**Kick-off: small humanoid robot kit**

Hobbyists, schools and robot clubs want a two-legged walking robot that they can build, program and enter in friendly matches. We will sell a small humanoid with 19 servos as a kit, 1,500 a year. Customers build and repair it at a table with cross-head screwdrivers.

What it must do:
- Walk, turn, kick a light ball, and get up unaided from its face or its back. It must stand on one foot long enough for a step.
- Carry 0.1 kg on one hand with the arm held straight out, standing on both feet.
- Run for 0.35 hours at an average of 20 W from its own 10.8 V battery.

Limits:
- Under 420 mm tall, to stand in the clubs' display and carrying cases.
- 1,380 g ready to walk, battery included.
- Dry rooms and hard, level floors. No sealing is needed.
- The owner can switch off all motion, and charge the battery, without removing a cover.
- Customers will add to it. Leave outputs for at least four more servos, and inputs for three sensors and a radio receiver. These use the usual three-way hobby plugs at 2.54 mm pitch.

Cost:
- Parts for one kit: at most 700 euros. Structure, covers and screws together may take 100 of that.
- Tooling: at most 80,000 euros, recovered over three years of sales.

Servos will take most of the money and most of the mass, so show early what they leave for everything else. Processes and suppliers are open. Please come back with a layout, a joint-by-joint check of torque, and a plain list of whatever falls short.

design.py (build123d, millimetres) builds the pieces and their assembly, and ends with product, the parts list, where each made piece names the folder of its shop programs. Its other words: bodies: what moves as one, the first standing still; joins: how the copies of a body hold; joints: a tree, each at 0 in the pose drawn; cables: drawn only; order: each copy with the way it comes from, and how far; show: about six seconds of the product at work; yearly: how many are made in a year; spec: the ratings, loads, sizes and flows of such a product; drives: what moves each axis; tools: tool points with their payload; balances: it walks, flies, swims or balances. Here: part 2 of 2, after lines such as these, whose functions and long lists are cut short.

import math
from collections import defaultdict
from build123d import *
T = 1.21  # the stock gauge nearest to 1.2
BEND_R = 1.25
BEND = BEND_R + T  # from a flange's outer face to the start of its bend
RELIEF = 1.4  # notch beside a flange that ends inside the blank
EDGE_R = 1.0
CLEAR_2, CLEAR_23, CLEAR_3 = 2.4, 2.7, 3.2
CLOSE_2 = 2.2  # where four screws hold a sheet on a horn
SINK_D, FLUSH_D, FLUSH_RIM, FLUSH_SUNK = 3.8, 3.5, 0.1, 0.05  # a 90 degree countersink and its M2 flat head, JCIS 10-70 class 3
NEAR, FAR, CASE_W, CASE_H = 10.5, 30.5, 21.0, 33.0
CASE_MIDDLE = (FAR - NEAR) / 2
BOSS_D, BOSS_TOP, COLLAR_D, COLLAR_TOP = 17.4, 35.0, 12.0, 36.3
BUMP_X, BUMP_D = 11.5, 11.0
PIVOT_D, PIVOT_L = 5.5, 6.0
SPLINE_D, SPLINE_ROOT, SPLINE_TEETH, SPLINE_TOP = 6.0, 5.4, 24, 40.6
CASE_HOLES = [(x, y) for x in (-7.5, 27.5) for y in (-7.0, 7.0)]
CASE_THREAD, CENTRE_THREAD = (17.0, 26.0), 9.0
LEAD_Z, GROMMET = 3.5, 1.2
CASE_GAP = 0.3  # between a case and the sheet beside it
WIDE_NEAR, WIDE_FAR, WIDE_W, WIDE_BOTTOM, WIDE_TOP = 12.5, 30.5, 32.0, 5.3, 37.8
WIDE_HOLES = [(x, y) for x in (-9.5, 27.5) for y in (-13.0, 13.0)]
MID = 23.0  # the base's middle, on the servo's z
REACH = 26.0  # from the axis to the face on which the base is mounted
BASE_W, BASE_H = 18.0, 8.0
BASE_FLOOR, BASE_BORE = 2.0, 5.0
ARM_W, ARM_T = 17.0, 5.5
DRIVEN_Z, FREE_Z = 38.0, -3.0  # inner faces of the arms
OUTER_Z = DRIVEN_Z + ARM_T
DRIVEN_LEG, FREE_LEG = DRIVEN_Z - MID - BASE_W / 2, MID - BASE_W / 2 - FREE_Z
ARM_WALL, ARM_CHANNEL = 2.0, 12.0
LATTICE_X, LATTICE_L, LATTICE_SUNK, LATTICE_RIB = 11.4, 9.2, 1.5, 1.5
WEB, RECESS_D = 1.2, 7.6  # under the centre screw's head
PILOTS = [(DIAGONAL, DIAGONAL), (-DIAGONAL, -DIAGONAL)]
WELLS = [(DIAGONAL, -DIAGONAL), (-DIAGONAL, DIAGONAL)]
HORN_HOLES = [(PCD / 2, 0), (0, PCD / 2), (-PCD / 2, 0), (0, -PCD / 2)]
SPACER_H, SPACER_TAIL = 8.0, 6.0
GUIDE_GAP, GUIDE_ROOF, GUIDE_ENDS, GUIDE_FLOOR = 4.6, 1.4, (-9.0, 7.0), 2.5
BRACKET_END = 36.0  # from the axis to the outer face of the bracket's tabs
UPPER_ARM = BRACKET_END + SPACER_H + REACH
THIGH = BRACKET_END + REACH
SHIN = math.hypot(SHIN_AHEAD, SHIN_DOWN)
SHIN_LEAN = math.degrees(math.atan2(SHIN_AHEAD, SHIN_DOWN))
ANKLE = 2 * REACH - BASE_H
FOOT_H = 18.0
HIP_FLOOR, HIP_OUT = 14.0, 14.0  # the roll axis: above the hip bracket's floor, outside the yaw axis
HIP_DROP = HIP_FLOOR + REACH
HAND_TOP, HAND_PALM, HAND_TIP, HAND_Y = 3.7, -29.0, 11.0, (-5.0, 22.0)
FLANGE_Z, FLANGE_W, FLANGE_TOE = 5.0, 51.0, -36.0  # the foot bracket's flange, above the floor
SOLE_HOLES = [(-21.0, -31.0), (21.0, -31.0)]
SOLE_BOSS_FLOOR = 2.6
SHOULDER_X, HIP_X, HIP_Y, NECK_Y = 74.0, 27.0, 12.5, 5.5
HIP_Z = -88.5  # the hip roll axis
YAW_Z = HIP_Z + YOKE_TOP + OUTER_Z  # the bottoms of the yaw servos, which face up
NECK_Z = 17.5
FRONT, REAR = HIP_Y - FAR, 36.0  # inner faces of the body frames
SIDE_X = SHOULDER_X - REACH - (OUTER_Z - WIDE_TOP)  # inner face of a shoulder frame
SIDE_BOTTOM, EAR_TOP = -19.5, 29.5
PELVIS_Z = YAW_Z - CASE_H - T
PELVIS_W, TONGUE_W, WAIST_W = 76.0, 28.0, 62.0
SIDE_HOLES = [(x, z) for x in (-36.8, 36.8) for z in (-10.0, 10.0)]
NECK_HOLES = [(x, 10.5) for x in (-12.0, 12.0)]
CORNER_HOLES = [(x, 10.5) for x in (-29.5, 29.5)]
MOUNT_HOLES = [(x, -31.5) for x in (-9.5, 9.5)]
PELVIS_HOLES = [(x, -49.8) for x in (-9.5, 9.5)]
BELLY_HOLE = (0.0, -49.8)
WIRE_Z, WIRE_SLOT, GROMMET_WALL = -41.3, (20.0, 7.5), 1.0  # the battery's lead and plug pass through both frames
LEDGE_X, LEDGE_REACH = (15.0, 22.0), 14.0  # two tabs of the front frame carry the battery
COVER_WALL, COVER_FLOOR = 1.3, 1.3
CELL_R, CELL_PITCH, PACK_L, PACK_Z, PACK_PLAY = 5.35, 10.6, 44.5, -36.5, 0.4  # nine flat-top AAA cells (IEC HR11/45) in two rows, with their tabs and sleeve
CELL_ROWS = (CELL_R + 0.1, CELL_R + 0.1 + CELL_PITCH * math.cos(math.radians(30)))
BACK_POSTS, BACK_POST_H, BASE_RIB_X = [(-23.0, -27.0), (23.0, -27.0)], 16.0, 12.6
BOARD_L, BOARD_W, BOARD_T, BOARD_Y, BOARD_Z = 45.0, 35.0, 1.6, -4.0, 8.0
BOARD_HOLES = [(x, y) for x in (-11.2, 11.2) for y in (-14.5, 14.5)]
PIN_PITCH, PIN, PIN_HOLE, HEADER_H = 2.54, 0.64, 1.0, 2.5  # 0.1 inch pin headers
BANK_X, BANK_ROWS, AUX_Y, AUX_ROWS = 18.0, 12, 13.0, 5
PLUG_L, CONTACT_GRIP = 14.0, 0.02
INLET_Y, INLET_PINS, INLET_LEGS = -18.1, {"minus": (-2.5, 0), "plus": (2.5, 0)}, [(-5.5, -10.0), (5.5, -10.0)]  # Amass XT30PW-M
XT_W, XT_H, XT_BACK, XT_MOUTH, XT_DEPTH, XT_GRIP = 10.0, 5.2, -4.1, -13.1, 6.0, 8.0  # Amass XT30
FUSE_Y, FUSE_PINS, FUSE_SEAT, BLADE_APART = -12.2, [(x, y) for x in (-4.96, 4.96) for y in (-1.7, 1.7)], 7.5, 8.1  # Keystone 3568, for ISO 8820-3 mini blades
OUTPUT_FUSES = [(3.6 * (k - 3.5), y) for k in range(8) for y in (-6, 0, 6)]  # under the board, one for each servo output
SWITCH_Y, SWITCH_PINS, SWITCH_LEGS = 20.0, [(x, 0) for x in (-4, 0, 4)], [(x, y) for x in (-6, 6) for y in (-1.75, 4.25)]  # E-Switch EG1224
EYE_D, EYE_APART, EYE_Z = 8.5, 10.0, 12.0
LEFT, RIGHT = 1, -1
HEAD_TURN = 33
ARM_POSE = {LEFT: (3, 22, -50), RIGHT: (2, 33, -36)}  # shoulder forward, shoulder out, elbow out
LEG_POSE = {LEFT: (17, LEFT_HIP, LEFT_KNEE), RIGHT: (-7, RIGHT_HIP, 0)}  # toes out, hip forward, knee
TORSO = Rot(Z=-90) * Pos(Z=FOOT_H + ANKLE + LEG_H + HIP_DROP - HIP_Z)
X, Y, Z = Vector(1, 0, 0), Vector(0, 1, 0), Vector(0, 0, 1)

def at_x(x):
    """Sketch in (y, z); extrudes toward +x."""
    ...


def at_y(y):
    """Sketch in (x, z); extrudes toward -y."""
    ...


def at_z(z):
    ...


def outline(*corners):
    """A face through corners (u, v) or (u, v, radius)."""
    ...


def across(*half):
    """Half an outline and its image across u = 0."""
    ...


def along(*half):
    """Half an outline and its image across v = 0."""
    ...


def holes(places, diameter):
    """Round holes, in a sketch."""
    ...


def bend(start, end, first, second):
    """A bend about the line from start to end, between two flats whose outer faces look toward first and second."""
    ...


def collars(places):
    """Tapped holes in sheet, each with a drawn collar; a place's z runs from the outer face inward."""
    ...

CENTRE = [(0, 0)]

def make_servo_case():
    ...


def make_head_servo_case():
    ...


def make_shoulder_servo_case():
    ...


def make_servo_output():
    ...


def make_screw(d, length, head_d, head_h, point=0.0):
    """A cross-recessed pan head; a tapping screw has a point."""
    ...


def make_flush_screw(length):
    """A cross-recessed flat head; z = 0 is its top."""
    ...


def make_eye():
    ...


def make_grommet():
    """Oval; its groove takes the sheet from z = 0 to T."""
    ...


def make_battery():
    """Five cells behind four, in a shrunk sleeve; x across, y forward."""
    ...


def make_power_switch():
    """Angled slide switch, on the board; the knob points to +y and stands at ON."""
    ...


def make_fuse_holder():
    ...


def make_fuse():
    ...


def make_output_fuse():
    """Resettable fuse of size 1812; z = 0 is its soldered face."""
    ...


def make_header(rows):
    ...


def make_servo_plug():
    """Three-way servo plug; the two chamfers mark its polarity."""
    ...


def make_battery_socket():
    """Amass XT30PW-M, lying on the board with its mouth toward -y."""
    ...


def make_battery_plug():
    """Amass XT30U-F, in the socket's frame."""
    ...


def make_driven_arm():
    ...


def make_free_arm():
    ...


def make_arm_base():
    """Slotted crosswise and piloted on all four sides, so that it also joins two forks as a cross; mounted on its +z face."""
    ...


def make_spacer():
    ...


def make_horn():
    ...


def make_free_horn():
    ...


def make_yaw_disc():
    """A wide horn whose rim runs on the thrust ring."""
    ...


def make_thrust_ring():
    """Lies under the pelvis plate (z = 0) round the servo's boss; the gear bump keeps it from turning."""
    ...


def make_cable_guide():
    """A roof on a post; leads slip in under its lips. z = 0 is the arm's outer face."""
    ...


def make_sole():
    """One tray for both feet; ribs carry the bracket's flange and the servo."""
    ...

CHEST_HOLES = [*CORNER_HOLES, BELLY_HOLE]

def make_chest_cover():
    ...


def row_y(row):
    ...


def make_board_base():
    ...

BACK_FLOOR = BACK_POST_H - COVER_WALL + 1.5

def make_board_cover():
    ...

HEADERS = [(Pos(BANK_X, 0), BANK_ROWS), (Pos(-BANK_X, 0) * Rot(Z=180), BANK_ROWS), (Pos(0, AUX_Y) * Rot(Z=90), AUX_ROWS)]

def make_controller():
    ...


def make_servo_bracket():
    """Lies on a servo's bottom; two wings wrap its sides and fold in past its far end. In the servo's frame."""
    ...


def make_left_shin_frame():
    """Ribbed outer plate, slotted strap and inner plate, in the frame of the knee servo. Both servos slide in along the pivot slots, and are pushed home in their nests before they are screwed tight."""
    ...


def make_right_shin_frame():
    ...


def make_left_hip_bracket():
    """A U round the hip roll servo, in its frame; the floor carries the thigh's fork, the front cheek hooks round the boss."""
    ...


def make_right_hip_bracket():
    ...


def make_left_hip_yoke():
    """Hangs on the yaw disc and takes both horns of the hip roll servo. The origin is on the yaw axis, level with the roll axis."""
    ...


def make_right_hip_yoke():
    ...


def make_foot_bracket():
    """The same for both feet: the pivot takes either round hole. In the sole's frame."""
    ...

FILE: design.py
def make_left_hand():
    """Back of the hand with bent finger tips, and a thumb; it wraps two sides of an arm base, whose middle is the origin."""
    side = BASE_W / 2
    edge, tips = side - BEND_R, (X - Z).normalized()
    with BuildPart() as hand:
        with BuildSketch(at_x(side)):
            add(outline((-edge, HAND_TOP), (HAND_Y[1], HAND_TOP, 1.5), (HAND_Y[1], HAND_PALM), (HAND_Y[0], HAND_PALM), (HAND_Y[0], -10, EDGE_R), (-edge, -10)))
            holes(CENTRE, CLEAR_2)
        extrude(amount=T)
        add(bend((edge, -edge, -10), (edge, -edge, HAND_TOP), X, -Y))
        with BuildSketch(at_y(-side)):
            add(outline((edge, HAND_TOP), (edge, -10), (2.5, -10, EDGE_R), (2, -20, 1.5), (-8.5, -20, 1.5), (-11, -9, 3), (-11, HAND_TOP, 1.5)))
            holes(CENTRE, CLEAR_2)
        extrude(amount=T)
        add(bend((edge, HAND_Y[0], HAND_PALM), (edge, HAND_Y[1], HAND_PALM), X, tips))
        with BuildSketch(Plane(Vector(edge, 0, HAND_PALM) + tips * BEND_R, x_dir=Y, z_dir=tips)):
            add(outline((HAND_Y[0], 0), (HAND_Y[1], 0), (HAND_Y[1], -HAND_TIP, 1.5), (HAND_Y[0], -HAND_TIP, 1.5)))
        extrude(amount=T)
    return hand.part


def make_right_hand():
    with BuildPart() as hand:
        add(mirror(make_left_hand(), Plane.YZ, mode=Mode.PRIVATE))
    return hand.part


def make_left_shoulder_frame():
    """Side of the chest with a window for the servo, a carrying ear and two tapped flanges. In the torso's frame."""
    front, rear, edge, flange_top = FRONT + BEND, REAR - BEND, SIDE_X - BEND_R, 14.0
    with BuildPart() as frame:
        with BuildSketch(at_x(SIDE_X)):
            add(outline((front, SIDE_BOTTOM), (rear, SIDE_BOTTOM), (rear, flange_top + RELIEF), (REAR, flange_top + RELIEF), (REAR, EAR_TOP, 2), (5, EAR_TOP, 3), (front, flange_top + 2.5, 2)))
            add(outline(*along((-11, 7.5, 1), (-4, 14, 1), (22, 14, 1), (28.5, 7.5, 1))), mode=Mode.SUBTRACT)
            add(outline((8, 19.5, 1.5), (13, 26, 2), (30.5, 26, 2), (30.5, 19.5, 2)), mode=Mode.SUBTRACT)
            holes(WIDE_HOLES, CLEAR_2)
        extrude(amount=T)
        for way, y, face in ((-1, front, FRONT), (1, rear, REAR)):
            add(bend((edge, y, SIDE_BOTTOM), (edge, y, flange_top), X, Y * way))
            with BuildSketch(at_y(face)):
                add(outline((edge, SIDE_BOTTOM), (edge, flange_top), (edge - 7.6, flange_top, EDGE_R), (edge - 7.6, SIDE_BOTTOM, EDGE_R)))
            extrude(amount=way * T)
            collars([Pos(x, face, z) * Rot(X=90 * way) for x, z in SIDE_HOLES[2:]])
    return frame.part


def make_right_shoulder_frame():
    with BuildPart() as frame:
        add(mirror(make_left_shoulder_frame(), Plane.YZ, mode=Mode.PRIVATE))
    return frame.part


def tongues(width, level, way, length, front_holes, rear_holes):
    """Front and rear flange of a plate between the body frames; level is the plate's outer face, way +1 folds them up."""
    root, tip = level + way * BEND, level + way * length
    for side, face, spots in ((-1, FRONT, front_holes), (1, REAR, rear_holes)):
        y = face - side * BEND
        add(bend((-width / 2, y, root), (width / 2, y, root), Z * -way, Y * side))
        extrude(at_y(face) * outline(*across((width / 2, root), (width / 2, tip, EDGE_R))), amount=T, dir=Y * -side)
        collars([Pos(x, face, z) * Rot(X=90 * side) for x, z in spots])


def pelvis_plan():
    """Outline of the two plates that hold the yaw servos."""
    half, tongue, front, rear = PELVIS_W / 2, TONGUE_W / 2, FRONT + BEND, REAR - BEND
    return outline(*across((tongue, front), (tongue, front + 0.6), (tongue + RELIEF, front + 0.6), (tongue + RELIEF, FRONT), (half, FRONT, 1.5), (half, HIP_Y + NEAR + 2, 3), (half - 10, rear, 3)))


def make_neck_plate():
    with BuildPart() as plate:
        with BuildSketch(at_z(NECK_Z - T)):
            add(outline(*across((SIDE_X - 1, FRONT + BEND, 2), (SIDE_X - 1, REAR - BEND, 2))))
            holes([(x, NECK_Y + y) for x, y in HORN_HOLES], CLOSE_2)
            holes([(0, NECK_Y)], RECESS_D)
            with Locations((-25, (FRONT + REAR) / 2), (25, (FRONT + REAR) / 2)):
                RectangleRounded(22, 38, 4, mode=Mode.SUBTRACT)
        extrude(amount=T)
        tongues(66, NECK_Z, -1, 10.5, NECK_HOLES + CORNER_HOLES, CORNER_HOLES)
    return plate.part


def make_yaw_mount():
    with BuildPart() as plate:
        with BuildSketch(at_z(YAW_Z)):
            add(pelvis_plan())
            holes([(side * HIP_X + y, HIP_Y - x) for side in (LEFT, RIGHT) for x, y in CASE_HOLES], CLEAR_2)
            holes([(-HIP_X, HIP_Y), (HIP_X, HIP_Y)], PIVOT_D + 0.5)
            with Locations((0, (FRONT + REAR) / 2)):
                RectangleRounded(26, 36, 4, mode=Mode.SUBTRACT)
        extrude(amount=T)
        tongues(TONGUE_W, YAW_Z + T, -1, 13.2, MOUNT_HOLES, MOUNT_HOLES)
    return plate.part


def make_pelvis_plate():
    with BuildPart() as plate:
        with BuildSketch(at_z(PELVIS_Z)):
            add(pelvis_plan())
            with Locations((-HIP_X, HIP_Y), (HIP_X, HIP_Y)):
                Circle(BOSS_D / 2 + CASE_GAP, mode=Mode.SUBTRACT)
                with Locations((0, -BUMP_X)):
                    Circle(BUMP_D / 2 + 0.3, mode=Mode.SUBTRACT)
        extrude(amount=T)
        tongues(TONGUE_W, PELVIS_Z, 1, 10, [*PELVIS_HOLES, BELLY_HOLE], PELVIS_HOLES)
    return plate.part


def body_plan(top):
    wide, waist = SIDE_X + T, WAIST_W / 2
    return outline(*across((wide, top, 2), (wide, SIDE_BOTTOM, 2), (waist, SIDE_BOTTOM - 6, 3), (waist, PELVIS_Z, 2)))


def wire_slot():
    with Locations((0, WIRE_Z)):
        SlotOverall(*WIRE_SLOT, mode=Mode.SUBTRACT)


def make_front_frame():
    """A ledge for the battery is bent forward out of each window. The two screws behind the battery are countersunk."""
    (inner, outer), root = LEDGE_X, PACK_Z - BEND
    window = [(4, 5, 4), (28, 5, 4), (28, -22, 3), (outer + RELIEF, -22, EDGE_R), (outer + RELIEF, root - 0.6), (outer, root - 0.6), (outer, root),
              (inner, root), (inner, root - 0.6), (inner - RELIEF, root - 0.6), (inner - RELIEF, -25, EDGE_R), (4, -25, 3)]
    with BuildPart() as frame:
        with BuildSketch():
            add(body_plan(NECK_Z - 2))
            holes(SIDE_HOLES + NECK_HOLES + MOUNT_HOLES + PELVIS_HOLES + CHEST_HOLES, CLEAR_2)
            wire_slot()
            for side in (LEFT, RIGHT):
                add(outline(*((side * x, *rest) for x, *rest in window)), mode=Mode.SUBTRACT)
        extrude(amount=T)
        with Locations(*((x, y, T) for x, y in MOUNT_HOLES)):
            CounterSinkHole(CLEAR_2 / 2, SINK_D / 2, depth=T, counter_sink_angle=90)
        for side in (LEFT, RIGHT):
            add(bend((side * inner, root, BEND), (side * outer, root, BEND), -Z, Y))
            with BuildSketch(at_y(PACK_Z)):
                add(outline((side * inner, BEND), (side * outer, BEND), (side * outer, LEDGE_REACH, 2), (side * inner, LEDGE_REACH, 2)))
            extrude(amount=T)
    return frame.part


def make_rear_frame():
    with BuildPart() as frame:
        with BuildSketch():
            add(body_plan(NECK_Z))
            holes(SIDE_HOLES + CORNER_HOLES + MOUNT_HOLES + PELVIS_HOLES, CLEAR_2)
            wire_slot()
            with Locations((0, -7)):
                RectangleRounded(50, 38, 4, mode=Mode.SUBTRACT)
            with Locations((-20.5, -41), (20.5, -41)):
                RectangleRounded(12, 22, 3, mode=Mode.SUBTRACT)
        extrude(amount=T)
    return frame.part


# ---------------------------------------------------------------- where each copy goes, and in which order
places, bodies = defaultdict(list), defaultdict(list, torso=[])
order, joints, drives, joins, tools = [], [], [], [], []
frames, lead_exits = {"torso": TORSO}, {}
SIDES = {LEFT: "left", RIGHT: "right"}
FLIP = Rot(X=180)


def point(at, spot=(0, 0, 0)):
    return [round(v, 3) for v in (at * Pos(spot)).position]


def heading(at, way):
    return [round(v, 5) for v in (at * Pos(way)).position - at.position]


def frame(origin, x_dir, z_dir):
    return Plane(origin, x_dir=x_dir, z_dir=z_dir).location


def on_axis(at, x_dir, out):
    """The frame of a servo, or of its fork, on the axis through at; the output points along out."""
    return at * frame(out * -MID, x_dir, out)


def put(piece, body, at):
    places[piece].append(at)
    bodies[body].append(f"{piece}-{len(places[piece])}")
    return bodies[body][-1]


def step(copies, at, way=Z, travel=50):
    return {"put": copies, "from": heading(at, way), "travel": travel}


def fit(piece, body, at, way=Z, travel=50):
    return step([put(piece, body, at)], at, way, travel)


def screws(piece, body, at, spots=CENTRE, z=0.0, way=1):
    """Screws whose heads bear at z, on the side that way points to."""
    copies = [put(piece, body, at * Pos(x, y, z) * Rot(X=90 - 90 * way)) for x, y in spots]
    return step(copies, at, Z * way, 30 if piece == "Case screw" else 10)


def group(name, steps):
    order.append({"group": name, "steps": steps})
    return ["@" + name]


def axis(name, on, moves, at, way, limits, posed=0.0):
    frames[moves] = at
    joints.append({"name": name, "type": "hinge", "on": on, "moves": moves, "at": point(at), "axis": heading(at, way), "range": [round(v - posed, 1) for v in limits]})


def servo(joint, body, at, driven, output_at, kind="Servo"):
    """A servo's two parts; its case is on body and its output on driven."""
    copies = [put(kind + " case", body, at), put(kind + " output", driven, output_at)]
    stall, speed = (1.03, 350) if kind == "Shoulder servo" else (0.98, 430)
    # sold by stall torque and idle speed only: rated is taken as 0.6 of stall
    drives.append({"joint": joint, "by": copies, "rated": round(0.6 * stall, 2), "peak": stall, "speed": speed, "brake": False})
    lead_exits[joint] = (body, at)
    return copies


def case_screws(body, at):
    return screws("Case screw", body, at, CASE_HOLES, -T, -1)


def on_spline(piece, body, at):
    return [fit(piece, body, at * Pos(Z=DRIVEN_Z)), screws("Centre screw", body, at, z=SPLINE_TOP + WEB)]


def free_side(fork):
    return fork * Pos(Z=FREE_Z) * FLIP


def pivot_screw(body, at):
    return screws("Centre screw", body, at, z=-PIVOT_L, way=-1)


def base_of(fork):
    return fork * frame((REACH - BASE_H / 2, 0, MID), Z, X)


def close_fork(body, fork, servo_body, servo_at, guide=True):
    """With the driven arm's key in the base: its screw, then the free arm, its two screws and the cable guide."""
    free, seat = free_side(fork), [(REACH - BASE_H / 2, 0)]
    steps = [screws("Arm screw", body, fork, seat, DRIVEN_Z - DRIVEN_LEG + ARM_WALL), fit("Free arm", body, free), screws("Arm screw", body, free, seat, ARM_WALL - FREE_LEG), pivot_screw(servo_body, servo_at)]
    if guide:
        roof = free * Pos(LATTICE_X, 0, ARM_T)
        steps += [fit("Cable guide", body, roof), screws("Arm screw", body, roof, z=GUIDE_FLOOR)]
    return steps


def limb_unit(joint, body, at, driven, fork, base, spacer):
    """Bracket, base (on a spacer, in the arms), servo and driven arm."""
    steps = [{"put": [put("Servo bracket", body, at)]}]
    if spacer:
        steps += [fit("Spacer", body, base * Pos(Z=BASE_H / 2), -Z), screws("Bracket screw", body, base, PILOTS, BASE_H / 2 + SPACER_H + T), *base_on_pilots(body, base)]
    else:
        steps += base_on_sheet(body, base)
    return [*steps, step(servo(joint, body, at, driven, fork), at), case_screws(body, at), *on_spline("Driven arm", driven, fork)]


def base_on_sheet(body, base):
    return [fit("Arm base", body, base, -Z), screws("Bracket screw", body, base, PILOTS, BASE_H / 2 + T)]


def base_on_pilots(body, base):
    return [fit("Arm base", body, base, -Z), screws("Horn screw", body, base, WELLS, BASE_H / 2 - BASE_FLOOR, -1)]


def arm(side):
    """Builds an arm aside; returns the steps that hang it on the torso."""
    name, (forward, out, elbow) = SIDES[side], ARM_POSE[side]
    shoulder, upper, fore = name + " shoulder", name + " upper arm", name + " forearm"
    pitch_at = TORSO * Pos(X=side * SHOULDER_X) * Rot(X=-forward)
    roll_at = pitch_at * Rot(Y=-side * out)
    elbow_at = roll_at * Pos(Z=-UPPER_ARM) * Rot(Y=-side * elbow)
    axis(name + " shoulder pitch", "torso", shoulder, pitch_at, -X, (-70, 190), forward)
    axis(name + " shoulder roll", shoulder, upper, roll_at, Y * -side, (0, 170), out)
    axis(name + " elbow", upper, fore, elbow_at, Y * -side, (-90, 90), elbow)
    roll_servo, roll_fork = on_axis(roll_at, -Z, -Y), on_axis(pitch_at, X * -side, -Y)
    elbow_servo, elbow_fork = on_axis(elbow_at, -Z, -Y), on_axis(roll_at * Pos(Z=-UPPER_ARM), Z, -Y)
    wrist = elbow_at * Pos(Z=-BRACKET_END - SPACER_H - BASE_H / 2)
    # the hand does not grip: the payload is what balance allows to hang on it
    tools.append({"on": name.capitalize() + " hand-1", "at": point(wrist, (side * 2, 8, HAND_PALM - 8)), "payload_kg": 0.1})
    forearm = group(fore, [
        *limb_unit(name + " elbow", fore, elbow_servo, upper, elbow_fork, wrist * frame((0, 0, 0), -Y, Z), spacer=True),
        fit(name.capitalize() + " hand", fore, wrist, X * side),
        screws("Arm screw", fore, wrist * Rot(Y=90 * side), z=BASE_W / 2 + T),
        screws("Arm screw", fore, wrist * Rot(X=90), z=BASE_W / 2 + T)])
    whole = group(name + " arm", [
        *limb_unit(name + " shoulder roll", upper, roll_servo, shoulder, roll_fork, base_of(elbow_fork), spacer=True),
        step(forearm, elbow_fork, Z, 70), *close_fork(upper, elbow_fork, fore, elbow_servo)])
    horn_at = shoulder_servo_at(side, pitch_at) * Rot(Z=45)
    return [*on_spline("Horn", shoulder, horn_at), *base_on_pilots(shoulder, base_of(roll_fork)), step(whole, roll_fork, Z, 70), *close_fork(shoulder, roll_fork, upper, roll_servo)]


def shoulder_servo_at(side, on_roll_axis):
    return on_roll_axis * frame(X * -side * (REACH + OUTER_Z), Y, X * side)


def yaw_servo_at(on_roll_level):
    return on_roll_level * frame(Z * (YAW_Z - HIP_Z), -Y, -Z)


def leg(side):
    """Builds a leg aside, from the foot up; returns the steps that hang it on the torso."""
    name, (toes, hip_pitch, knee) = SIDES[side], LEG_POSE[side]
    yoke, hip, thigh, shin, ankle, foot = (f"{name} {part}" for part in ("hip yoke", "hip", "thigh", "shin", "ankle", "foot"))
    inward = X * -side
    yaw_at = TORSO * Pos(side * HIP_X, HIP_Y, HIP_Z) * Rot(Z=side * toes)
    roll_at = yaw_at * Pos(X=side * HIP_OUT)
    pitch_at = yaw_at * Pos(Z=-HIP_DROP) * Rot(X=-hip_pitch)
    knee_at = pitch_at * Pos(Z=-THIGH) * Rot(X=knee)
    ankle_at = knee_at * Pos(Z=-SHIN) * Rot(X=hip_pitch - knee)
    foot_at = ankle_at * Pos(Z=-ANKLE)
    axis(name + " hip yaw", "torso", yoke, yaw_at, Z * side, (-45, 45), toes)
    axis(name + " hip roll", yoke, hip, roll_at, Y * -side, (-10, 80))
    axis(name + " hip pitch", hip, thigh, pitch_at, -X, (-70, 110), hip_pitch)  # the servo's middle lies 20 forward, so that the robot can get up from its face
    axis(name + " knee", thigh, shin, knee_at, X, (0, 130), knee)
    axis(name + " ankle pitch", shin, ankle, ankle_at, -X, (-70, 70), knee - hip_pitch)
    axis(name + " ankle roll", ankle, foot, foot_at, Y * -side, (-40, 23))  # outer edge up, the servo meets the pitch fork at 24

    sole = foot_at * Pos(side * CASE_MIDDLE, 0, -FOOT_H)
    foot_servo, foot_fork = on_axis(foot_at, -inward, Y), on_axis(foot_at, Z, Y)
    cross = base_of(foot_fork)
    built = group(foot, [
        {"put": [put("Foot bracket", foot, sole)]}, step(servo(name + " ankle roll", foot, foot_servo, ankle, foot_fork), foot_servo), case_screws(foot, foot_servo),
        *on_spline("Driven arm", ankle, foot_fork), fit("Arm base", ankle, cross, -X, 20), *close_fork(ankle, foot_fork, foot, foot_servo, guide=False),
        fit("Sole", foot, sole, -Z), screws("Cover screw", foot, sole, SOLE_HOLES, FLANGE_Z - SOLE_BOSS_FLOOR, -1)])

    knee_servo, knee_fork = on_axis(knee_at * Rot(X=SHIN_LEAN), -Y, inward), on_axis(pitch_at * Pos(Z=-THIGH), Z, inward)
    ankle_servo, ankle_fork = on_axis(knee_at * Pos(Z=-SHIN) * Rot(X=SHIN_LEAN), Z, inward), on_axis(ankle_at, -Z, inward)
    built = group(shin, [
        {"put": [put(name.capitalize() + " shin frame", shin, knee_servo)]},
        step(servo(name + " knee", shin, knee_servo, thigh, knee_fork), knee_servo, -X), case_screws(shin, knee_servo),
        step(servo(name + " ankle pitch", shin, ankle_servo, ankle, ankle_fork), ankle_servo, -X), case_screws(shin, ankle_servo),
        *on_spline("Driven arm", thigh, knee_fork), *on_spline("Driven arm", ankle, ankle_fork),
        step(built, ankle_fork, -Z, 80), *close_fork(ankle, ankle_fork, shin, ankle_servo)])

    pitch_servo, pitch_fork = on_axis(pitch_at, -Z, inward), on_axis(yaw_at * Pos(Z=-HIP_DROP), Z, inward)
    built = group(thigh, [
        *limb_unit(name + " hip pitch", thigh, pitch_servo, hip, pitch_fork, base_of(knee_fork), spacer=False),
        step(built, knee_fork, Z, 70), *close_fork(thigh, knee_fork, shin, knee_servo)])

    roll_servo = on_axis(roll_at, inward, -Y)
    built = group(name + " leg", [
        {"put": [put(name.capitalize() + " hip bracket", hip, roll_servo)]}, *base_on_sheet(hip, base_of(pitch_fork)),
        step(servo(name + " hip roll", hip, roll_servo, yoke, roll_servo), roll_servo, X), case_screws(hip, roll_servo),
        *on_spline("Horn", yoke, roll_servo), fit("Free horn", yoke, free_side(roll_servo)), pivot_screw(hip, roll_servo),
        step(built, pitch_fork, Z, 70), *close_fork(hip, pitch_fork, thigh, pitch_servo)])

    ring_at, disc_at = yaw_servo_at(yaw_at * Rot(Z=-side * toes)), yaw_servo_at(yaw_at) * Rot(Z=45)
    return [fit("Thrust ring", "torso", ring_at * Pos(Z=CASE_H + T)), *on_spline("Yaw disc", yoke, disc_at),
            fit(name.capitalize() + " hip yoke", yoke, yaw_at, -Z), screws("Horn screw", yoke, disc_at, HORN_HOLES, OUTER_Z + T)], [
            step(built, yaw_at, -Z, 60), screws("Horn screw", yoke, roll_servo, HORN_HOLES, OUTER_Z + T), screws("Horn screw", yoke, roll_servo, HORN_HOLES, FREE_Z - ARM_T - T, -1)]


def head():
    """The neck servo, upside down on its horn."""
    neck = TORSO * Pos(0, NECK_Y, NECK_Z + OUTER_Z)
    axis("head yaw", "torso", "head", neck * Rot(Z=HEAD_TURN), Z, (-90, 90), HEAD_TURN)
    horn_at, case = neck * frame((0, 0, 0), -Y, -Z), frames["head"] * frame((0, 0, 0), -Y, -Z)
    parts = servo("head yaw", "head", case, "torso", horn_at, "Head servo")
    eyes = [put("Eye", "head", case * Pos(FAR, y, EYE_Z) * Rot(Y=90)) for y in (-EYE_APART / 2, EYE_APART / 2)]
    joins.extend([eye, parts[0], "glue"] for eye in eyes)
    return group("head", [{"put": parts}, step(eyes, case, X), *on_spline("Horn", "torso", horn_at), fit("Neck plate", "torso", TORSO, -Z), screws("Horn screw", "torso", horn_at, HORN_HOLES, OUTER_Z + T)])


FRONT_AT, REAR_AT = TORSO * frame(Y * FRONT, X, -Y), TORSO * frame(Y * REAR, -X, Y)
CHEST_AT, BACK_AT = FRONT_AT * Pos(Z=T), REAR_AT * Pos(Z=T)
BOARD_AT = BACK_AT * Pos(0, BOARD_Y, BOARD_Z)
BOARD_TOP = BOARD_AT * Pos(Z=BOARD_T)
INLET_AT = BOARD_TOP * Pos(Y=INLET_Y)
# servo channels of each bank, from the top row down; the head is on the left bank
CHANNELS = {"shoulder roll": 1, "elbow": 2, "shoulder pitch": 4, "hip yaw": 6, "hip roll": 7, "hip pitch": 8, "knee": 9, "ankle pitch": 10, "ankle roll": 11}
PLUGS = {"head yaw": (LEFT, 0), **{f"{SIDES[side]} {joint}": (side, row) for side in SIDES for joint, row in CHANNELS.items()}}


def torso():
    """Catches four servos between the body frames."""
    pelvis, shoulders = [{"put": [put("Yaw mount", "torso", TORSO)]}], []
    for side, name in SIDES.items():
        hip = TORSO * Pos(side * HIP_X, HIP_Y, HIP_Z)
        at, output = yaw_servo_at(hip), yaw_servo_at(hip * Rot(Z=side * LEG_POSE[side][0])) * Rot(Z=45)
        pelvis += [step(servo(name + " hip yaw", "torso", at, name + " hip yoke", output), at), case_screws("torso", at)]
        shoulder = TORSO * Pos(X=side * SHOULDER_X)
        at, output = shoulder_servo_at(side, shoulder), shoulder_servo_at(side, shoulder * Rot(X=-ARM_POSE[side][0])) * Rot(Z=45)
        built = group(name + " chest side", [
            {"put": [put(name.capitalize() + " shoulder frame", "torso", TORSO)]},
            step(servo(name + " shoulder pitch", "torso", at, name + " shoulder", output, "Shoulder servo"), at, -Z), screws("Horn screw", "torso", at, WIDE_HOLES, WIDE_TOP + T)])
        shoulders.append(step(built, FRONT_AT, -Z, 70))
    pelvis = group("pelvis", [*pelvis, fit("Pelvis plate", "torso", TORSO, -Z)])
    rear = group("rear frame", [{"put": [put("Rear frame", "torso", REAR_AT)]}, fit("Grommet", "torso", REAR_AT * Pos(Y=WIRE_Z), Z, 10)])
    return [{"put": [put("Front frame", "torso", FRONT_AT)]}, fit("Grommet", "torso", FRONT_AT * Pos(Y=WIRE_Z), Z, 10),
            step(pelvis, FRONT_AT, -Z, 70), *shoulders, step(head(), FRONT_AT, Y),
            screws("Flush screw", "torso", FRONT_AT, MOUNT_HOLES, T - FLUSH_SUNK), screws("Frame screw", "torso", FRONT_AT, SIDE_HOLES + NECK_HOLES + PELVIS_HOLES, T),
            step(rear, REAR_AT), screws("Frame screw", "torso", REAR_AT, SIDE_HOLES + PELVIS_HOLES, T),
            fit("Board base", "torso", BACK_AT), screws("Cover screw", "torso", BACK_AT, CORNER_HOLES + MOUNT_HOLES, COVER_WALL)]


def electrics():
    """Controller, plugs, battery and both covers. The battery's plug pulls out under the board cover and goes into the charger."""
    board = put("Controller", "torso", BOARD_AT)
    right, left, aux = (put("Servo header" if rows == BANK_ROWS else "Sensor header", "torso", BOARD_TOP * at) for at, rows in HEADERS)
    socket, holder, switch = put("Battery socket", "torso", INLET_AT), put("Fuse holder", "torso", BOARD_TOP * Pos(Y=FUSE_Y)), put("Power switch", "torso", BOARD_TOP * Pos(Y=SWITCH_Y))
    plugs = [put("Servo plug", "torso", BOARD_TOP * Pos(-side * BANK_X, row_y(row), HEADER_H) * Rot(Z=90 + 90 * side)) for side, row in PLUGS.values()]
    fuse, supply = put("Fuse", "torso", BOARD_TOP * Pos(0, FUSE_Y, FUSE_SEAT)), put("Battery plug", "torso", INLET_AT)
    soldered = [left, right, aux, socket, holder, switch]
    output_fuses = [put("Output fuse", "torso", BOARD_AT * Pos(x, y) * FLIP) for x, y in OUTPUT_FUSES]
    joins.extend([part, board, "solder"] for part in soldered + output_fuses)
    joins.extend([plug, left if side == LEFT else right, "press"] for plug, (side, _) in zip(plugs, PLUGS.values()))
    joins.extend([[supply, socket, "press"], [fuse, holder, "press"]])
    controller = group("controller", [{"put": [board]}, step(soldered, BOARD_AT), step(output_fuses, BOARD_AT, -Z, 10), step([fuse], BOARD_AT, Z, 15)])
    cover_at = BACK_AT * Pos(Z=COVER_WALL)
    return [step(controller, BOARD_AT), screws("Horn screw", "torso", BOARD_TOP, BOARD_HOLES), *(step([plug], BOARD_AT, Z, 20) for plug in plugs),
            fit("Board cover", "torso", cover_at), screws("Horn screw", "torso", cover_at, BACK_POSTS, BACK_FLOOR),
            fit("Battery", "torso", TORSO * Pos(0, FRONT - T, PACK_Z) * Rot(Z=180), Y),
            fit("Chest cover", "torso", CHEST_AT), screws("Cover screw", "torso", CHEST_AT, CHEST_HOLES, COVER_FLOOR), step([supply], INLET_AT, -Y, 10)]


(left_yoke, left_leg), (right_yoke, right_leg) = leg(LEFT), leg(RIGHT)
order.extend([*torso(), *left_yoke, *right_yoke, *left_leg, *right_leg, *arm(LEFT), *arm(RIGHT), *electrics()])

for side, name in SIDES.items():  # the limbs that make room before a joint runs through its whole range
    straight = {name + " elbow": -ARM_POSE[side][2]}
    wide = {"left shoulder roll": 100, "right shoulder roll": 100, SIDES[-side] + " hip roll": 15}
    room = {"elbow": {name + " shoulder roll": 60}, "shoulder roll": {name + " shoulder pitch": 80, **straight}, "shoulder pitch": {name + " shoulder roll": 20, **straight},
            "hip pitch": {name + " shoulder roll": 60}, "hip roll": wide, "hip yaw": {name + " hip roll": 10, SIDES[-side] + " hip yaw": -LEG_POSE[-side][0] - 10, **wide}}
    for joint in joints:
        if (kind := joint["name"].removeprefix(name + " ")) in room:
            joint["after"] = room[kind]

# ---------------------------------------------------------------- leads
# Rails
#   10.8 V: nine-cell 0.8 Ah NiMH pack with its own PTC fuse, 2 to 4 A walking. All 19 servos stalled would ask 28.5 A; the pack's 0.3 ohm holds that to 16 A.
#   Its AWG 16 lead runs unbroken to the controller's XT30 socket (15 A lasting, 30 A peak), then come a 15 A blade fuse, the main transistor and the supply plane.
#   From the plane each of the 24 outputs is fed through its own resettable fuse, which holds 2 A and trips at 4 A.
#   5 V, 30 mA: low-dropout regulator on the controller, behind a diode and a hold-up capacitor, for the microcontroller, its motion memory and the sensor header.
# Each of the 19 servos holds its own motor, bridge and potentiometer. One flat three-wire AWG 26 lead (ground, 10.8 V at 1.5 A peak, pulse)
# runs from it to its row of the controller's two headers, as CHANNELS lists. There are no brakes or fans.
# The slide switch on top of the housing is the stop: it carries the main transistor's 0.5 mA of gate bias, and so cuts the supply of all servos.
# The battery's plug, under the housing, is a second stop and the place to charge.
# Each lead is anchored in a comb of the board base and slides in its guides. It is ordered as long as its route at the ends of
# its joints' ranges, 80 to 530, so that nothing is stowed in the housing; the slack is drawn at rest
CORE_D, SUPPLY_D, LEAD_BEND = 1.1, 2.5, 4.6
CORES = {-1: "white plastic", 0: "#b3202a plastic", 1: "black plastic"}  # pulse, supply and ground, from the board's middle outward
GUIDE_OUT = MID - FREE_Z + ARM_T  # the free arm's outer face
LANES = [(GUIDE_OUT + up, side) for side in (5.3, -5.3) for up in (1.3, 3.3)]  # four leads lie under a guide
GUIDE_SPAN = (3.0, 18.0)
PLUG_Y = REAR + T + BOARD_Z + BOARD_T + HEADER_H + PLUG_L
NOTCH_Y, LOOP_X = PLUG_Y - 8, BANK_X + PIN_PITCH - CORE_D + LEAD_BEND
cables = []


def via(body, side, *spots, way=None, wide=None):
    """Points on a body, written for the left side. Where they are fixed: the way in which the lead passes them, and in which its wires lie side by side."""
    way, wide = (v and Vector(heading(frames[body], (side * v.X, v.Y, v.Z))) for v in (way, wide))
    return [(body, Vector(point(frames[body], (side * x, y, z))), way, wide) for x, y, z in spots]

def ways(route):
    """Where a lead's way is free, it follows the circle through both neighbouring points."""
    for k, (_, spot, way, _) in enumerate(route):
        if way is None:
            before, after = spot - route[k - 1][1], route[k + 1][1] - spot
            way = (before / before.length ** 2 + after / after.length ** 2).normalized()
        yield way


def wire(diameter, finish, route, shifts=None):
    shifts = shifts or [Vector()] * len(route)
    through = [[body, [round(v, 2) for v in spot + shift], [round(v, 3) for v in way]] for (body, spot, _, _), way, shift in zip(route, ways(route), shifts)]
    cables.append({"d": diameter, "finish": finish, "through": through})


def flat_lead(route):
    """Three wires side by side. From the plug back the band twists no more than it must; in the plug they spread to the pins."""
    along_lead, widths = list(ways(route)), [route[-1][3]]
    for (_, _, _, wide), way, onward in zip(route[-2::-1], along_lead[-2::-1], along_lead[::-1]):
        carried = widths[0] - (way + onward) * (widths[0].dot(way) / (1 + way.dot(onward)))
        widths.insert(0, carried if wide is None else wide * math.copysign(1, wide.dot(carried)))
    pitches = [CORE_D] * (len(route) - 1) + [PIN_PITCH]
    for k, finish in CORES.items():
        wire(CORE_D, finish, route, [wide * k * pitch for wide, pitch in zip(widths, pitches)])


def servo_lead(joint, route, through_notch=True):
    """From the servo's grommet along the route, in at the side of the board cover and over into its plug."""
    (body, at), (side, row) = lead_exits[joint], PLUGS[joint]
    z, grommet, out = BOARD_Y + row_y(row), (-NEAR - GROMMET, 0, LEAD_Z), -X
    if "shoulder pitch" in joint:
        grommet, out = (WIDE_FAR + GROMMET, 0, WIDE_BOTTOM + LEAD_Z), X
    notch = via("torso", side, (LOOP_X + 2 * LEAD_BEND + 1.5, NOTCH_Y, z), way=-X) if through_notch else []
    flat_lead([(body, Vector(point(at, grommet)), Vector(heading(at, out)), Vector(heading(at, Y))), *route, *notch,
               *via("torso", side, (LOOP_X + LEAD_BEND, PLUG_Y, z), way=Y), *via("torso", side, (LOOP_X, PLUG_Y + LEAD_BEND, z), way=-X),
               *via("torso", side, (BANK_X, PLUG_Y, z), way=-Y, wide=X)])


def channel_z(joint):
    return BOARD_Y + row_y(CHANNELS[joint])


def past_the_fork(joint, side, toward, *onward):
    """The fork sweeps over the grommet, so the lead hugs the case, inside the fork's throat, as far as the servo's side that looks toward that way.
    onward: (place, way) in the servo's frame, with y toward that side; they cross the free arm's plane where the arm never comes."""
    body, at = lead_exits[joint]
    flip = math.copysign(1, Vector(heading(at, Y)).dot(via(body, side, (0, 0, 0), way=toward)[0][2]))

    def stop(spot, way, wide=None):
        spot, way = ((x, flip * y, z) for x, y, z in (spot, way))
        return body, Vector(point(at, spot)), Vector(heading(at, way)).normalized(), wide and Vector(heading(at, wide))

    return [stop((-15, 2.6, 6.4), (-0.2, 0.7, 0.7)), stop((-11.4, 11, 9.5), (0.7, 0.7, 0), Z), *(stop(*each) for each in onward)]


ROUND_THE_HUB = [((-4, 13.2, 9.5), (1, 0.05, 0), Z), ((14.5, 14.3, -1), (0.35, 0, -1), X), ((17, 9, -16), (0, -1, -0.5))]


def leg_leads(side):
    name = SIDES[side]
    hip, thigh, shin, ankle, foot = (f"{name} {part}" for part in ("hip", "thigh", "shin", "ankle", "foot"))

    def up_the_back(joint, k):
        x = 42 + 1.8 * k
        slack = via("torso", side, (x + 10, NOTCH_Y + k, -112 + k), (x + 4, NOTCH_Y + 10, -80))  # for hip yaw and roll, and what knee and ankle draw through the guides
        return [*slack, *via("torso", side, (x, NOTCH_Y, -48), (x, NOTCH_Y, channel_z(joint) - 8), way=Z, wide=Y)]

    def from_hip_guide(joint, k):
        x, y = LANES[k]
        return [*via(hip, side, *((x - HIP_OUT, y, r - HIP_DROP) for r in GUIDE_SPAN), way=Z, wide=Y), *via(hip, side, (x - HIP_OUT, y / 3 + 22, y / -3 - 10)), *up_the_back(joint, k)]

    def from_knee_guide(joint, k):
        x, y = LANES[k]
        return [*via(thigh, side, *((x, y, r - THIGH) for r in GUIDE_SPAN), way=Z, wide=Y), *via(thigh, side, (x + 5, 0.5 * y + 1.5, -30), way=Z), *from_hip_guide(joint, k)]

    x, y = LANES[0]
    servo_lead(name + " ankle roll", [
        *via(foot, side, (-16.3, -13, 0), way=Y, wide=X), *via(foot, side, (-16.5, 17, -3), (0, 26.5, 0), (24, 24, 4)), *via(ankle, side, (33.5, 10, -30)),
        *via(ankle, side, *((x, y, -r) for r in GUIDE_SPAN[::-1]), way=Z, wide=Y), *via(shin, side, (39, -6, -34), (39, -14, -15)), *from_knee_guide("ankle roll", 0)])
    servo_lead(name + " ankle pitch", [*past_the_fork(name + " ankle pitch", side, Y, ((-4, 13.5, 7.5), (1, 0.25, -0.6)), ((1.5, 15.5, -3), (0.3, 0, -1)), ((16, 13, -13), (1, -0.2, -0.1))),
                                       *via(shin, side, (41, -13, -16)), *from_knee_guide("ankle pitch", 1)])
    servo_lead(name + " knee", [*past_the_fork(name + " knee", side, -Z, ((-3, 12.2, 9.5), (1, 0.1, 0), Z), ((3.5, 20, 9.5), (0, 1, 0), Z), ((-2, 33, 3), (-0.3, 0.5, -1)), ((3, 33, -8), (0.8, -0.6, -0.4))),
                                *via(shin, side, (35, -15, -13)), *from_knee_guide("knee", 2)])
    servo_lead(name + " hip pitch", [*past_the_fork(name + " hip pitch", side, Y, *ROUND_THE_HUB), *from_hip_guide("hip pitch", 3)])
    servo_lead(name + " hip roll", [*via(hip, side, (18, 23, -1), (18.5, 31, -12)), *up_the_back("hip roll", 4)])
    servo_lead(name + " hip yaw", via("torso", side, (30.5, 29.7, -26.5), (37, 34, -28), (42, 43, -25), (42.5, 52, -14)))


def arm_leads(side):
    name = SIDES[side]
    shoulder, upper = name + " shoulder", name + " upper arm"

    def from_shoulder_guide(joint, k):
        (y, z), x = LANES[k], 50 + k
        slack = [*via(shoulder, side, (x - SHOULDER_X + 0.5, y + 7, z), way=Y), *via("torso", side, (x + 2, 40, -44), way=(Y - Z * 0.3).normalized()), *via("torso", side, (x, 55, -34), (x - 3, 54, channel_z(joint) - 9), way=Z)]
        return [*via(shoulder, side, *((-r, y, z) for r in GUIDE_SPAN), way=-X, wide=Z), *slack]  # the loop lets the shoulder turn through 260 degrees

    y, x = LANES[2]
    servo_lead(name + " elbow", [
        *past_the_fork(name + " elbow", side, X, *ROUND_THE_HUB), *via(upper, side, *((x, y, r - UPPER_ARM) for r in GUIDE_SPAN), way=Z, wide=X),
        *via(upper, side, (-6, 39, -34), (-3, 40, -18)), *from_shoulder_guide("elbow", 2)])
    servo_lead(name + " shoulder roll", [*past_the_fork(name + " shoulder roll", side, X, *ROUND_THE_HUB), *from_shoulder_guide("shoulder roll", 0)])
    servo_lead(name + " shoulder pitch", via("torso", side, (14.3, 37.5, 0), (19, 41.3, 0), (24.5, 42.8, 0), (LOOP_X + LEAD_BEND, 51, 0)), through_notch=False)


def battery_lead():
    """The pack's own lead: through both grommets, past the socket and round into it; the loop lets the plug be drawn."""
    plug_y, plug_z, pack_y = REAR + T + BOARD_Z + BOARD_T + XT_H / 2, BOARD_Y + INLET_Y + XT_MOUTH - XT_GRIP, FRONT - T - CELL_ROWS[1]
    stops = [((0, pack_y, PACK_Z), Y - Z), ((0, FRONT - 2, WIRE_Z), Y), ((4.5, REAR, WIRE_Z), Y), ((8.5, plug_y + 2, WIRE_Z - 2), Y - Z * 0.3),
             ((9, plug_y + 17, -54), -Z), ((4, plug_y + 8.5, -62), -Y - X * 0.4), ((0, plug_y, -53), Z)]
    for pole, finish in (("plus", "red plastic"), ("minus", "black plastic")):
        pin_x = -INLET_PINS[pole][0]
        route = [via("torso", LEFT, (x + math.copysign(0.55 * SUPPLY_D, pin_x), y, z), way=way.normalized())[0] for (x, y, z), way in stops]
        wire(SUPPLY_D, finish, route + via("torso", LEFT, (pin_x, plug_y, plug_z), way=Z))


for each in SIDES:
    leg_leads(each)
    arm_leads(each)
servo_lead("head yaw", [*via("head", LEFT, (0, 18.3, -10)), *via("head", LEFT, (0, 20, -27), way=(Y * 0.5 - Z).normalized()), *via("torso", LEFT, (5, 35, 24), (22, 43, 25.5), (37, 52, 24.5), (42, NOTCH_Y, 16))])
battery_lead()

if __name__ == "__main__":
    servo_output = make_servo_output()

    def copies(piece, shape):
        return [at * shape for at in places[piece]]

    assembly = Compound(children=[
        *copies("Front frame", make_front_frame()),  # Front frame
        *copies("Rear frame", make_rear_frame()),  # Rear frame
        *copies("Left shoulder frame", make_left_shoulder_frame()),  # Left shoulder frame
        *copies("Right shoulder frame", make_right_shoulder_frame()),  # Right shoulder frame
        *copies("Neck plate", make_neck_plate()),  # Neck plate
        *copies("Yaw mount", make_yaw_mount()),  # Yaw mount
        *copies("Pelvis plate", make_pelvis_plate()),  # Pelvis plate
        *copies("Servo bracket", make_servo_bracket()),  # Servo bracket
        *copies("Left hand", make_left_hand()),  # Left hand
        *copies("Right hand", make_right_hand()),  # Right hand
        *copies("Left hip yoke", make_left_hip_yoke()),  # Left hip yoke
        *copies("Right hip yoke", make_right_hip_yoke()),  # Right hip yoke
        *copies("Left hip bracket", make_left_hip_bracket()),  # Left hip bracket
        *copies("Right hip bracket", make_right_hip_bracket()),  # Right hip bracket
        *copies("Left shin frame", make_left_shin_frame()),  # Left shin frame
        *copies("Right shin frame", make_right_shin_frame()),  # Right shin frame
        *copies("Foot bracket", make_foot_bracket()),  # Foot bracket
        *copies("Driven arm", make_driven_arm()),  # Driven arm
        *copies("Free arm", make_free_arm()),  # Free arm
        *copies("Arm base", make_arm_base()),  # Arm base
        *copies("Spacer", make_spacer()),  # Spacer
        *copies("Horn", make_horn()),  # Horn
        *copies("Free horn", make_free_horn()),  # Free horn
        *copies("Yaw disc", make_yaw_disc()),  # Yaw disc
        *copies("Thrust ring", make_thrust_ring()),  # Thrust ring
        *copies("Cable guide", make_cable_guide()),  # Cable guide
        *copies("Sole", make_sole()),  # Sole
        *copies("Chest cover", make_chest_cover()),  # Chest cover
        *copies("Board base", make_board_base()),  # Board base
        *copies("Board cover", make_board_cover()),  # Board cover
        *copies("Controller", make_controller()),  # Controller
        *copies("Servo case", make_servo_case()),  # Servo case
        *copies("Servo output", servo_output),  # Servo output
        *copies("Head servo case", make_head_servo_case()),  # Head servo case
        *copies("Head servo output", servo_output),  # Head servo output
        *copies("Shoulder servo case", make_shoulder_servo_case()),  # Shoulder servo case
        *copies("Shoulder servo output", servo_output),  # Shoulder servo output
        *copies("Eye", make_eye()),  # Eye
        *copies("Grommet", make_grommet()),  # Grommet
        *copies("Battery", make_battery()),  # Battery
        *copies("Power switch", make_power_switch()),  # Power switch
        *copies("Fuse holder", make_fuse_holder()),  # Fuse holder
        *copies("Fuse", make_fuse()),  # Fuse
        *copies("Output fuse", make_output_fuse()),  # Output fuse
        *copies("Servo header", make_header(BANK_ROWS)),  # Servo header
        *copies("Sensor header", make_header(AUX_ROWS)),  # Sensor header
        *copies("Servo plug", make_servo_plug()),  # Servo plug
        *copies("Battery socket", make_battery_socket()),  # Battery socket
        *copies("Battery plug", make_battery_plug()),  # Battery plug
        *copies("Case screw", make_screw(2, 25, 3.5, 1.3)),  # Case screw
        *copies("Frame screw", make_screw(2, 4, 4, 1.6)),  # Frame screw
        *copies("Flush screw", make_flush_screw(4)),  # Flush screw
        *copies("Cover screw", make_screw(2, 5, 4, 1.6)),  # Cover screw
        *copies("Centre screw", make_screw(3, 8, 7, 1.6)),  # Centre screw
        *copies("Horn screw", make_screw(2, 6, 3.8, 1.66, 1.6)),  # Horn screw
        *copies("Arm screw", make_screw(2, 8, 3.8, 1.66, 1.6)),  # Arm screw
        *copies("Bracket screw", make_screw(2.3, 6, 4.4, 1.9, 1.84)),  # Bracket screw
    ])


def made(material, finish, *names):
    return {name: {"folder": name.lower().replace(" ", "_"), "material": material, "finish": finish} for name in names}


def tapped(d, pitch, spots, start, end):
    return [{"male": False, "d": d, "pitch": pitch, "from": [x, y, start], "to": [x, y, end]} for x, y in spots]


def threaded(d, pitch, length):
    return [{"male": True, "d": d, "pitch": pitch, "from": [0, 0, 0], "to": [0, 0, -length]}]


def patched_screw(length, grams):
    return {"bought": f"pan head screw M2x{length} to ISO 7045, nylon locking patch", "finish": "zinc steel", "material": "bolt steel 23MnB4", "grams": grams, "threads": threaded(2, 0.4, length)}


def servo_unit(kind, name, grams, threads):
    return {kind + " case": {"bought": name, "finish": "#17171a plastic", "material": "PA6-GF30", "grams": grams - 1, "threads": threads},
            kind + " output": {"bought": name, "finish": "white plastic", "material": "PA6-GF30", "grams": 1, "threads": tapped(3, 0.5, CENTRE, SPLINE_TOP, SPLINE_TOP - CENTRE_THREAD)}}


SERVO = "digital servo KRS-788HV, 10.8 V 0.98 N m, geared motor with potentiometer"
WIDE_SERVO = "digital servo KRS-4024S HV, 10.8 V 1.03 N m, geared motor with potentiometer"
PIVOT_THREAD = tapped(3, 0.5, CENTRE, -PIVOT_L, CENTRE_THREAD - PIVOT_L)


def limbs(arms, legs, head=0, tilt=0, side=LEFT):
    """The torso tilts toward that side, and the ankles keep the soles level."""
    move = {"head yaw": side * head - HEAD_TURN}
    for each, arm_angles, (yaw, lean, hip, knee) in zip((side, -side), arms, legs):
        toes, posed_hip, posed_knee = LEG_POSE[each]
        angles = (*(a - b for a, b in zip(arm_angles, ARM_POSE[each])), yaw - toes, lean + each * side * tilt, hip - posed_hip, knee - posed_knee, knee - hip - posed_knee + posed_hip, -lean)
        names = ("shoulder pitch", "shoulder roll", "elbow", "hip yaw", "hip roll", "hip pitch", "knee", "ankle pitch", "ankle roll")
        move.update({f"{SIDES[each]} {joint}": round(angle, 1) for joint, angle in zip(names, angles)})
    return move


SWAY, TILT, KICK_TILT = 6, 8, 24  # the legs' lean that brings the weight over one sole; the torso's, on one leg and in the kick
READY, STANCE, BRACED, RESTING = (0, 0, 14, 28), (0, -SWAY, 25, 50), (0, -4, 25, 50), (0, SWAY, 14, 28)
LIFTED, KICK, LOWERED, SET_DOWN = (0, SWAY + 1, 45, 90), (10, 22, 55, 35), (0, SWAY + 1, 32, 64), (0, SWAY + 1, 16, 32)
HANGING, FORWARD, BACK, SPREAD, RAISED = (0, 15, -5), (40, 15, -5), (-30, 25, -5), (0, 90, 0), (0, 115, 50)


def kick(side):
    """The weight goes over that side's sole before the other foot lifts. The spread arm and the tilt keep the hip roll within its rating."""
    poses = [(HANGING, [STANCE, RESTING], 0, TILT, 0.9), (FORWARD, [STANCE, LIFTED], -20, TILT, 0.4), (BACK, [BRACED, KICK], -50, KICK_TILT, 0.6),
             (HANGING, [STANCE, LOWERED], -20, TILT, 0.6), (HANGING, [STANCE, SET_DOWN], 0, TILT, 0.3)]
    return [{"move": limbs([SPREAD, free_arm], legs, look, tilt, side), "seconds": seconds} for free_arm, legs, look, tilt, seconds in poses]


product = {
    "name": "Biped humanoid robot, 19 servos",
    "yearly": 1500,
    "pieces": {
        **made("aluminium 5052-H32", "aluminium", "Front frame", "Rear frame", "Left shoulder frame", "Right shoulder frame", "Neck plate", "Yaw mount", "Pelvis plate", "Servo bracket",
               "Left hand", "Right hand", "Left hip yoke", "Right hip yoke", "Left hip bracket", "Right hip bracket", "Left shin frame", "Right shin frame", "Foot bracket"),
        **made("PA6-GF30", "#7f98a8 plastic", "Driven arm", "Free arm", "Arm base"),
        **made("PA6-GF30", "#d8dce0 plastic", "Horn", "Free horn"),
        **made("PA6-GF30", "#17171a plastic", "Spacer", "Yaw disc", "Cable guide"),
        **made("acetal (POM)", "#17171a plastic", "Thrust ring"),
        **made("ABS", "#1c1c1f plastic", "Sole", "Chest cover", "Board base", "Board cover"),
        **made("FR4", "green", "Controller"),
        **servo_unit("Servo", SERVO, 45.3, PIVOT_THREAD + tapped(2, 0.4, CASE_HOLES, *CASE_THREAD)),  # 47.5 with its four case screws
        **servo_unit("Head servo", SERVO + ", with its case screws", 47.5, PIVOT_THREAD),
        **servo_unit("Shoulder servo", WIDE_SERVO, 52.5, []),
        "Eye": {"bought": "self-adhesive domed dot 8.5", "finish": "#b4bfe6 plastic", "material": "PVC", "grams": 0.03},
        "Grommet": {"bought": "oval rubber grommet for a 20 x 7.5 slot, opening 18 x 5.5", "finish": "black rubber", "material": "rubber", "grams": 0.3},
        "Battery": {"bought": "NiMH battery pack, 9 high-rate AAA cells, 10.8 V 0.8 Ah, with resettable PTC fuse and AWG 16 silicone lead", "finish": "#2b4fa0 plastic", "grams": 120},
        "Fuse": {"bought": "mini blade fuse 15 A 32 V, ISO 8820-3", "finish": "blue plastic", "grams": 0.6},
        "Output fuse": {"bought": "resettable PTC fuse, size 1812, 16 V, holds 2 A, trips at 4 A", "finish": "black plastic", "grams": 0.05},
        "Power switch": {"bought": "slide switch E-Switch EG1224, angled, 30 V 0.5 A, for the gate of the power transistor", "finish": "black plastic", "material": "brass C260", "grams": 1.5},
        "Fuse holder": {"bought": "mini blade fuse holder Keystone 3568, 20 A", "finish": "black plastic", "material": "brass C260", "grams": 1.3},
        "Servo header": {"bought": "pin header 3 x 12, 2.54 pitch, 3 A a pin", "finish": "black plastic", "material": "brass C260", "grams": 2.2},
        "Sensor header": {"bought": "pin header 3 x 5, 2.54 pitch", "finish": "black plastic", "material": "brass C260", "grams": 0.9},
        "Servo plug": {"bought": "servo lead plug, 3 ways, 2.54 pitch, 3 A", "finish": "black plastic", "grams": 0.4},
        "Battery socket": {"bought": "connector Amass XT30PW-M, 15 A lasting, 30 A peak", "finish": "yellow plastic", "material": "brass C260", "grams": 1.1},
        "Battery plug": {"bought": "plug Amass XT30U-F, 15 A lasting, 30 A peak", "finish": "yellow plastic", "grams": 1.0},
        "Case screw": {"bought": "pan head screw M2x25, JIS B 1111 head 3.5, cross recess", "finish": "blackened steel", "material": "bolt steel 23MnB4", "grams": 0.55, "threads": threaded(2, 0.4, 25)},
        "Frame screw": patched_screw(4, 0.18),
        "Flush screw": {**patched_screw(4, 0.11), "bought": "countersunk screw M2x4 to JCIS 10-70 class 3, head 3.5, cross recess, nylon locking patch"},
        "Cover screw": patched_screw(5, 0.2),
        "Centre screw": {"bought": "flange head screw M3x8, cross recess, nylon locking patch", "finish": "zinc steel", "material": "bolt steel 23MnB4", "grams": 0.75, "threads": threaded(3, 0.5, 8)},
        "Horn screw": {"bought": "TAPPING 2x6"},
        "Arm screw": {"bought": "TAPPING 2x8"},
        "Bracket screw": {"bought": "TAPPING 2.3x6"},
    },
    "bodies": dict(bodies),
    "joins": joins,
    "joints": joints,  # ranges are the controller's limits, at most each servo's own travel; no lug or pad stops them
    "drives": drives,  # on one leg the hip roll takes 0.57 N m with the torso tilted and an arm spread; upright it takes 0.6 to 0.8, enough for a step, not to stand so for long
    "tools": tools,
    "balances": True,  # it has no gyro: it walks by playing stored poses on its wide soles
    "cables": cables,
    "order": order,
    "show": [
        {"move": limbs([HANGING] * 2, [READY] * 2), "seconds": 0.6},
        *kick(LEFT), *kick(RIGHT),
        {"move": limbs([RAISED] * 2, [READY] * 2), "seconds": 0.8},
        {"move": {joint["name"]: 0 for joint in joints}, "seconds": 0.8},
    ],
    "spec": {"grams": 1380, "size": [None, None, 377], "volts": 10.8, "watts": 20, "run_hours": 0.35},
}
